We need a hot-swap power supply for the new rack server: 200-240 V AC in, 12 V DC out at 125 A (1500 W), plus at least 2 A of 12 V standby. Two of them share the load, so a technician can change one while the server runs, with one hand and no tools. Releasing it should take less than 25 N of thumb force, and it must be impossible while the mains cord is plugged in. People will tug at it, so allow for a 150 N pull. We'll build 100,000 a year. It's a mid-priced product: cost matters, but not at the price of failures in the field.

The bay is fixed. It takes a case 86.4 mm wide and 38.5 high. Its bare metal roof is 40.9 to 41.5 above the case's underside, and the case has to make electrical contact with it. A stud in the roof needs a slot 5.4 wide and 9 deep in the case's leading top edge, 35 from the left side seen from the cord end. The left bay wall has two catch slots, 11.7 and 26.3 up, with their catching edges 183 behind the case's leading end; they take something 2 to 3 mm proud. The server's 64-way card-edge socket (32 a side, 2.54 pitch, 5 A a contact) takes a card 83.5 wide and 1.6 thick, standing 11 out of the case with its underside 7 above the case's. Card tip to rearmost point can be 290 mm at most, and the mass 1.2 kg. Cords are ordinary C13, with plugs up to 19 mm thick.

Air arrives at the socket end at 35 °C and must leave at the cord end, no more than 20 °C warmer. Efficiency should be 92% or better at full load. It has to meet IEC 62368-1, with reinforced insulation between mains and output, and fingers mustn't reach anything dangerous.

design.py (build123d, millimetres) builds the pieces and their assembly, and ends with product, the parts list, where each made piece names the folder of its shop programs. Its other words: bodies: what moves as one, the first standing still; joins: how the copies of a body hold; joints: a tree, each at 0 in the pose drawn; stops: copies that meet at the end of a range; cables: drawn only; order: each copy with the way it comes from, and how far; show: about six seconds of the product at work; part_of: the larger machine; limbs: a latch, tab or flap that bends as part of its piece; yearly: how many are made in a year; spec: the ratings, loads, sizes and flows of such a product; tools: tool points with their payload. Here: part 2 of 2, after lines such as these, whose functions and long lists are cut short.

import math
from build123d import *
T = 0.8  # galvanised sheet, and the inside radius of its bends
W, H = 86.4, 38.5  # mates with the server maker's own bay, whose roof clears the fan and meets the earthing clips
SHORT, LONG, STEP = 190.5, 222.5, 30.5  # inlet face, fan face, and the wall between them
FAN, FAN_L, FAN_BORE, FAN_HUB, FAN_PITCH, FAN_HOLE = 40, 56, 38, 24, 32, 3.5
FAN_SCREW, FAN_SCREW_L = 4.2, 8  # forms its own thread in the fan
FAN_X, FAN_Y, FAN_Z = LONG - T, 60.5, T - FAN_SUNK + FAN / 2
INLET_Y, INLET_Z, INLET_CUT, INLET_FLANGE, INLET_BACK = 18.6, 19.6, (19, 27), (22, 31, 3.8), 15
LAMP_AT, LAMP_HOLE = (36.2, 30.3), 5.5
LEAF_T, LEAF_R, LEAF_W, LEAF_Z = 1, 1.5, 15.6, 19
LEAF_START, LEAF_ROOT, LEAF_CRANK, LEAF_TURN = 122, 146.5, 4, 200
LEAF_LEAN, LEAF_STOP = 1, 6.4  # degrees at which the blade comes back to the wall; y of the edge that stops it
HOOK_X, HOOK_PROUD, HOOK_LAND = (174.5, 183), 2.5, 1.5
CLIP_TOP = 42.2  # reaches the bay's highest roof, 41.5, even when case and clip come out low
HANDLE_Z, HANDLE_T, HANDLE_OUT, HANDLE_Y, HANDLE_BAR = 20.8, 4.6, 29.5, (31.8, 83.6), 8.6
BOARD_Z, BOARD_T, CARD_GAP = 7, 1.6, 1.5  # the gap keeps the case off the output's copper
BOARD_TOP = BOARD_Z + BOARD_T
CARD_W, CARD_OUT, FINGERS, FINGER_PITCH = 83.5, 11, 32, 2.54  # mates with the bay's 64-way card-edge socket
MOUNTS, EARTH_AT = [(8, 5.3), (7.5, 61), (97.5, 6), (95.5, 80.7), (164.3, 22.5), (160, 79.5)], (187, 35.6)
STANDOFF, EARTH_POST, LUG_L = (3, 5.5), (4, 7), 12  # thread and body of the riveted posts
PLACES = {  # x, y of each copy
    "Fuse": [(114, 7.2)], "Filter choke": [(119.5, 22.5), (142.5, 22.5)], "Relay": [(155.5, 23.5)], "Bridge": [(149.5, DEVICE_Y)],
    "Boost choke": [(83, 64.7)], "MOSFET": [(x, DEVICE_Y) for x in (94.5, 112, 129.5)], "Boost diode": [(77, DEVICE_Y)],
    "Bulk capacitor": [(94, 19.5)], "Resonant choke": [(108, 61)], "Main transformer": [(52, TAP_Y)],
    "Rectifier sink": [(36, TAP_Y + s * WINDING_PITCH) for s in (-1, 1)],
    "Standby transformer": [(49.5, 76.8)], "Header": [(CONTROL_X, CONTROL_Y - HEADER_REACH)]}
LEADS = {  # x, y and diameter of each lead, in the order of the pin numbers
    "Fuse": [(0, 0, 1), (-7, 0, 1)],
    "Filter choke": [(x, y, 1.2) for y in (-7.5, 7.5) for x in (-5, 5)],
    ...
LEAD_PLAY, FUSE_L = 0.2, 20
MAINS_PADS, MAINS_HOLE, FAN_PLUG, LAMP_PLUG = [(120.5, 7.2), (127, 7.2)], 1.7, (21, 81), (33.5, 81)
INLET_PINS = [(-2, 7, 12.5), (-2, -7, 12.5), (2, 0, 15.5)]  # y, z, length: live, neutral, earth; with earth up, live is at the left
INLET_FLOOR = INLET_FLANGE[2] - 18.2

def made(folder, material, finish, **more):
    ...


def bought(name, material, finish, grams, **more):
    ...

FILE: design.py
def tapped_post(d, pitch):
    return [{"male": False, "d": d, "pitch": pitch, "from": [0, 0, BOARD_Z], "to": [0, 0, T]}]


def copies(name, count):
    return [f"{name}-{k + 1}" for k in range(count)]


def put(names, way, travel):
    return {"put": names, "from": way, "travel": travel}

STEEL, LEAF_STEEL, GUARD_STEEL, LINER = "galvanised steel DX51D", "stainless steel 420", "mild steel S235", "PC V0"
FAN_UNIT = "counter-rotating fan 40 x 56 12 V 18 W 30 CFM 900 Pa, leads in a sleeve for reinforced insulation"
INLET_UNIT = "IEC appliance inlet C14, 10 A 250 V, slide-in, solder tabs"
LAMP_UNIT = "panel LED green 2 V 10 mA in snap-in holder, with sleeved leads"
ABOVE, BELOW, FRONT, REAR, NEAR, FAR = [0, 0, 1], [0, 0, -1], [1, 0, 0], [-1, 0, 0], [0, -1, 0], [0, 1, 0]
STANDOFFS = [*copies("Standoff", len(MOUNTS)), "Earth post-1"]
DEVICES = ["Bridge-1", *copies("MOSFET", 3), "Boost diode-1"]
CHOKES = [*copies("Filter choke", 2), "Boost choke-1", "Resonant choke-1"]
STANDING = ["Fuse-1", *CHOKES, "Bulk capacitor-1", "Main transformer-1", "Standby transformer-1", "Relay-1", *copies("Rectifier sink", 2)]
LATCH_SWING = round(math.degrees(math.atan((LEAF_STOP - T - LEAF_T) / (SHORT - LEAF_ROOT))), 1)
TAB_X, LEAD_X = SHORT + INLET_FLOOR - 6, FAN_X - FAN_L
FUSE_RETURN = [a + b for a, b in zip(PLACES["Fuse"][0], LEADS["Fuse"][1])]
TABS = [[TAB_X, INLET_Y + y, INLET_Z + z] for y, z, _ in INLET_PINS]


def cable(d, finish, *way):
    return {"d": d, "finish": finish, "through": [["case", point, heading] for point, heading in way]}


product = {
    "name": "Hot-swap server power supply, 1500 W",
    "yearly": 100000,
    "part_of": "rack server",
    "pieces": {
        "Base": made("base", STEEL, "zinc steel"),
        "Cover": made("cover", STEEL, "zinc steel"),
        "Front panel": made("panel", STEEL, "zinc steel"),
        "Latch leaf": made("latch_leaf", LEAF_STEEL, "stainless steel"),
        "Thumb pad": made("thumb_pad", "PC-ABS V0", "#8e2438 plastic"),
        "Handle": made("handle", "PA6-GF30 V0", "black plastic"),
        "Earth clip": made("earth_clip", "phosphor bronze", "phosphor bronze", flexible=True),
        "Rating label": made("label", "PET", "#f6ee2c plastic"),
        "Lower liner": made("lower_liner", LINER, "black plastic"),
        "Upper liner": made("upper_liner", LINER, "black plastic"),
        "Fan isolator": made("fan_isolator", LINER, "black plastic"),
        "Guard leg": made("guard_leg", GUARD_STEEL, "chrome"),
        "Large guard ring": made("large_ring", GUARD_STEEL, "chrome"),
        "Small guard ring": made("small_ring", GUARD_STEEL, "chrome"),
        "Main board": made("main_board", "FR4", "green plastic"),
        "Control board": made("control_board", "FR4", "green plastic"),
        "Heat sink": made("heat_sink", "aluminium 6063-T6", "aluminium"),
        "Thermal pad": made("thermal_pad", "silicone", "grey rubber"),  # ceramic-filled, on glass cloth
        "Bus strip": made("bus_strip", "copper", "tin"),
        "Rectifier sink": made("rectifier_sink", "copper", "tin"),
        "Fan frame": bought(FAN_UNIT, "PBT-GF30 V0", "#2b2b2d plastic", 45),
        "Outer fan rotor": bought(FAN_UNIT, "PBT-GF30 V0", "black plastic", 20),
        "Inner fan rotor": bought(FAN_UNIT, "PBT-GF30 V0", "black plastic", 22),
        "Mains inlet": bought(INLET_UNIT, "PA6 V0", "#2456c0 plastic", 7, inside="#101c46 plastic"),
        "Inlet pins": bought(INLET_UNIT, "brass", "nickel", 4),
        "Lamp holder": bought(LAMP_UNIT, "PA6 V0", "black plastic", 0.3),
        "Status lamp": bought(LAMP_UNIT, "epoxy", "#1f9d3a plastic", 0.2),
        "Fuse": bought("ceramic fuse 5 x 20, T 12.5 A 250 V, leaded, in heat-shrink", "ceramic", "black rubber", 1.5),
        "Filter choke": bought("common-mode choke 2 x 4.5 mH 10 A, 1.5 W", "copper on ferrite", "copper", 24),
        "Bridge": bought("bridge rectifier GBU, 25 A 600 V, 12 W", "epoxy", "black plastic", 4),
        "Boost choke": bought("boost choke 480 uH 10 A, 50 turns of flat wire in an EQ32 powder core, 7 W", "copper on powder core", "dark grey paint", 105),
        "MOSFET": bought("silicon carbide MOSFET TO-247, 900 V 65 mOhm, 6 W", "epoxy", "black plastic", 6),
        "Boost diode": bought("silicon carbide diode TO-247-2, 650 V 16 A, 6 W", "epoxy", "black plastic", 6),
        "Bulk capacitor": bought("electrolytic capacitor 680 uF 450 V 105 C, 30 x 50, leads bent", "aluminium", "black plastic", 55),
        "Resonant choke": bought("resonant choke 12 uH 12 A, 3 W", "copper on ferrite", "#d9b83a plastic", 22),
        "Main transformer": bought("LLC transformer 16:1:1, 1500 VA, litz and copper strip, loss 14 W", "copper on ferrite", "#d9b83a plastic", 115),
        "Standby transformer": bought("flyback transformer EE19, 12 V 2.5 A with 14 V bias winding, loss 1 W", "copper on ferrite", "#d9b83a plastic", 12),
        "Relay": bought("sealed power relay, coil 12 V 0.2 W, one make contact 10 A 250 V", "PBT-GF30 V0", "black plastic", 6.5),
        "Header": bought("right-angle pin header 2.54, 21 ways, 20 fitted", "brass in PA6 V0", "black plastic", 1.5),
        "Case screw": bought("thin countersunk screw M3x4, cross recess, locking patch", "steel", "zinc steel", 0.25,
                             threads=[{"male": True, "d": 3, "pitch": 0.5, "from": [0, 0, -0.7], "to": [0, 0, -4]}]),
        "Board screw": {"bought": "ISO7045 M3x6"},  # the M3 pan heads have a locking patch
        "Sink screw": {"bought": "ISO7045 M3x6"},
        "Earth screw": {"bought": "ISO7045 M4x6"},
        "Bridge screw": {"bought": "ISO7045 M3x8"},
        "Device screw": {"bought": "ISO7045 M3x10"},
        "Fan screw": bought("thread-forming pan screw for plastics 4.2 x 8, cross recess", "steel", "zinc steel", 1.1,
                            threads=[{"male": True, "d": FAN_SCREW, "pitch": -1.4, "from": [0, 0, 0], "to": [0, 0, -FAN_SCREW_L]}]),
        "Handle screw": {"bought": "TAPPING 2.2x9.5"},
        "Standoff": bought("riveted standoff M3 x 6.2, serrated, for sheet 0.8, as set", "steel", "zinc steel", 0.9, set=True, threads=tapped_post(3, 0.5)),
        "Earth post": bought("riveted standoff M4 x 6.2, serrated, for sheet 0.8, as set", "steel", "zinc steel", 1.3, set=True, threads=tapped_post(4, 0.7)),
        "Guard washer": bought("nylon washer 4.3 x 8 x 1", "PA6", "black plastic", 0.04),
        "Toothed washer": bought("toothed lock washer DIN 6798 A4.3", "steel", "zinc steel", 0.14),
        "Earth lug": bought("bare ring terminal 1.5 mm2, M4", "copper", "tin", 0.7),
        "Panel rivet": bought("countersunk tubular rivet 2.5 x 3, as set", "steel", "zinc steel", 0.06, set=True),
        "Latch rivet": bought("countersunk tubular rivet 2.5 x 3.2, as set", "steel", "zinc steel", 0.06, set=True),
        "Clip rivet": bought("countersunk tubular rivet 2.5 x 2.7, as set", "steel", "zinc steel", 0.05, set=True),
    },
    "bodies": {"case": ["Base-1"], "outer rotor": ["Outer fan rotor-1"], "inner rotor": ["Inner fan rotor-1"]},

    "joins": [
        *[[standoff, "Base-1", "stake"] for standoff in STANDOFFS],
        ["Thumb pad-1", "Latch leaf-1", "snap"], ["Lamp holder-1", "Front panel-1", "snap"], ["Status lamp-1", "Lamp holder-1", "press"],
        *[[rivet, "Front panel-1", "stake"] for rivet in copies("Panel rivet", 5)], *[[rivet, "Latch leaf-1", "stake"] for rivet in copies("Latch rivet", 2)],
        *[[rivet, clip, "stake"] for rivet, clip in zip(copies("Clip rivet", 2), copies("Earth clip", 2))],
        ["Rating label-1", "Cover-1", "glue"], ["Upper liner-1", "Cover-1", "glue"], ["Lower liner-1", "Base-1", "glue"],
        *[[isolator, "Fan frame-1", "glue"] for isolator in copies("Fan isolator", 2)],
        *[[leg, ring, "weld"] for leg in copies("Guard leg", 2) for ring in ("Large guard ring-1", "Small guard ring-1")],  # resistance welds
        *[[part, "Main board-1", "solder"] for part in (*DEVICES, *STANDING, "Bus strip-1")],  # the bulk capacitor and the chokes are also bedded in silicone
        *[["Header-1", board, "solder"] for board in ("Main board-1", "Control board-1")],
    ],
    "joints": [{"name": name, "type": "hinge", "on": "case", "moves": name, "at": [FAN_X, FAN_Y, FAN_Z], "axis": FRONT}
               for name in ("outer rotor", "inner rotor")],
    # the leaf bends along its whole free length, not at a hinge
    "limbs": [{"name": "latch", "of": "Latch leaf-1", "box": [[LEAF_ROOT, -5, -LEAF_W], [LONG, 15, LEAF_W]],
               "at": [LEAF_ROOT, T + LEAF_T / 2, 0], "axis": ABOVE, "range": [0, LATCH_SWING], "with": ["Thumb pad-1"]}],
    "stops": [{"joint": "latch", "at": 0, "between": ["latch", "Base-1"]},
              {"joint": "latch", "at": LATCH_SWING, "between": ["latch", "Front panel-1"]}],

    "cables": [
        cable(2.6, "brown rubber", (TABS[0], REAR), ([160, 10.2, 29.5], REAR), ([129, 10.2, 29.5], REAR), ([*MAINS_PADS[0], BOARD_TOP], BELOW)),
        cable(2.6, "blue rubber", (TABS[1], NEAR), ([169, 9, 20], ABOVE), ([162, 7.2, 29.5], REAR), ([135, 7.2, 29.5], REAR), ([*MAINS_PADS[1], BOARD_TOP], BELOW)),
        cable(2.6, "#9cc43a rubber", (TABS[2], FAR), ([170, 31, 15], FAR), ([EARTH_AT[0] - LUG_L, EARTH_AT[1], BOARD_Z + 1.9], FRONT)),
        cable(1, "tin", ([*PLACES["Fuse"][0], BOARD_TOP + FUSE_L], ABOVE), ([*FUSE_RETURN, BOARD_TOP + FUSE_L], BELOW), ([*FUSE_RETURN, BOARD_TOP], BELOW)),
        cable(3.2, "black rubber", ([LEAD_X, 78.5, 28], REAR), ([156, 83.6, 28], REAR), ([100, 83.6, 28], REAR), ([34, 83.6, 28], REAR),
              ([FAN_PLUG[0] + 3, FAN_PLUG[1], BOARD_TOP + 6], BELOW)),  # the fan's lead lies between the wall and the control board's back
        cable(2, "black rubber", ([LONG - 9, *LAMP_AT], REAR), ([160, 36.5, 34.5], REAR), ([72, 36.5, 34.5], REAR), ([44, 34.5, 34.5], REAR),
              ([37, 43, 34.5], FAR), ([37, 70, 33], FAR), ([LAMP_PLUG[0] + 1, LAMP_PLUG[1], BOARD_TOP + 6], BELOW)),
    ],
    "order": [
        {"group": "guard", "steps": [{"put": ["Large guard ring-1", "Small guard ring-1"]}, put(copies("Guard leg", 2), FRONT, 10)]},
        {"group": "sink", "steps": [{"put": ["Heat sink-1"]}, put(["Thermal pad-1"], NEAR, 10), put(DEVICES, NEAR, 10),
                                    put(["Bridge screw-1", *copies("Device screw", 4)], NEAR, 15)]},
        {"group": "card", "steps": [{"put": ["Control board-1"]}, put(["Header-1"], NEAR, 10)]},
        {"group": "board", "steps": [{"put": ["Main board-1"]}, put(["@sink"], ABOVE, 35), put(copies("Sink screw", 2), BELOW, 10),
                                     put(["@card"], ABOVE, 35), put(STANDING, ABOVE, 35), put(["Bus strip-1"], ABOVE, 35)]},
        {"group": "panel", "steps": [{"put": ["Front panel-1"]}, put(["Handle-1"], FRONT, 10), put(copies("Handle screw", 2), REAR, 15),
                                     put(["Lamp holder-1", "Status lamp-1"], FRONT, 15)]},
        {"group": "cover", "steps": [{"put": ["Cover-1"]}, put(copies("Earth clip", 2), BELOW, 10), put(copies("Clip rivet", 2), ABOVE, 10),
                                     put(["Upper liner-1"], BELOW, 15)]},
        {"put": ["Base-1"]},
        put(STANDOFFS, ABOVE, 40),
        put(["@panel"], FRONT, 45),
        put(copies("Panel rivet", 2), NEAR, 10), put(copies("Panel rivet", 4)[2:], FAR, 10), put(["Panel rivet-5"], BELOW, 10),
        {"put": ["Latch leaf-1"], "path": [[0, T + HOOK_PROUD + 0.1, 0], [75, 0, 0], [0, -25, 0]]},
        put(copies("Latch rivet", 2), NEAR, 10),
        {"put": ["Lower liner-1"], "path": [[0, 0, BOARD_Z], [-175, 0, 0]]},
        {"put": ["@board"], "path": [[0, 0, 3.2], [-175, 0, 0]]},
        put(copies("Board screw", len(MOUNTS)), ABOVE, 40),
        put(["Mains inlet-1", "Inlet pins-1"], ABOVE, 40),
        put(["Earth lug-1"], ABOVE, 40), put(["Toothed washer-1"], ABOVE, 40), put(["Earth screw-1"], ABOVE, 40),
        {"group": "fan", "steps": [{"put": ["Fan frame-1", "Outer fan rotor-1", "Inner fan rotor-1"]},
                                   put(["Fan isolator-1"], NEAR, 5), put(["Fan isolator-2"], FAR, 5)]},
        put(["@fan"], ABOVE, 45),
        put(copies("Guard washer", 4), FRONT, 40),
        {"put": ["@guard"], "path": [[0.2, 0, 0], [0, 0, 45]]},
        put(copies("Fan screw", 4), FRONT, 40),
        put(["@cover"], ABOVE, 35),
        put(copies("Case screw", 3), ABOVE, 10), put(copies("Case screw", 5)[3:], NEAR, 10), put(copies("Case screw", 8)[5:], FAR, 10),
        put(["Thumb pad-1"], FRONT, 15),
        put(["Rating label-1"], ABOVE, 10),
    ],
    "show": [{"light": True, "seconds": 1},
             {"move": {"outer rotor": 1440, "inner rotor": -1440}, "seconds": 3, "steady": True},
             {"move": {"latch": LATCH_SWING}, "seconds": 1}, {"move": {"latch": 0}, "seconds": 1}],
    "spec": {
        "size": [CARD_OUT + LONG + HANDLE_OUT, W, CLIP_TOP], "grams": 1040, "volts": 230, "watts": 1500,
        "mates": [["Mains inlet-1", "C14"], ["Fan frame-1", "fan 40"]],
        "swap": {"pull": FRONT, "grip": "Handle-1", "release": "latch", "tools": False},
        "air": {"in": REAR, "watts": 110, "rise": 15},
        "amps": {"Bus strip-1": 125},
        "live": {**dict.fromkeys(["Inlet pins-1", "Fuse-1", *CHOKES[:2], "Bridge-1"], 230),
                 **dict.fromkeys([*DEVICES[1:], *CHOKES[2:], "Bulk capacitor-1", "Header-1"], 400)},
        "loads": [{"on": "Handle-1", "newtons": 150, "way": FRONT, "at": [LONG + HANDLE_OUT - HANDLE_BAR, sum(HANDLE_Y) / 2, HANDLE_Z]}],
    },
}
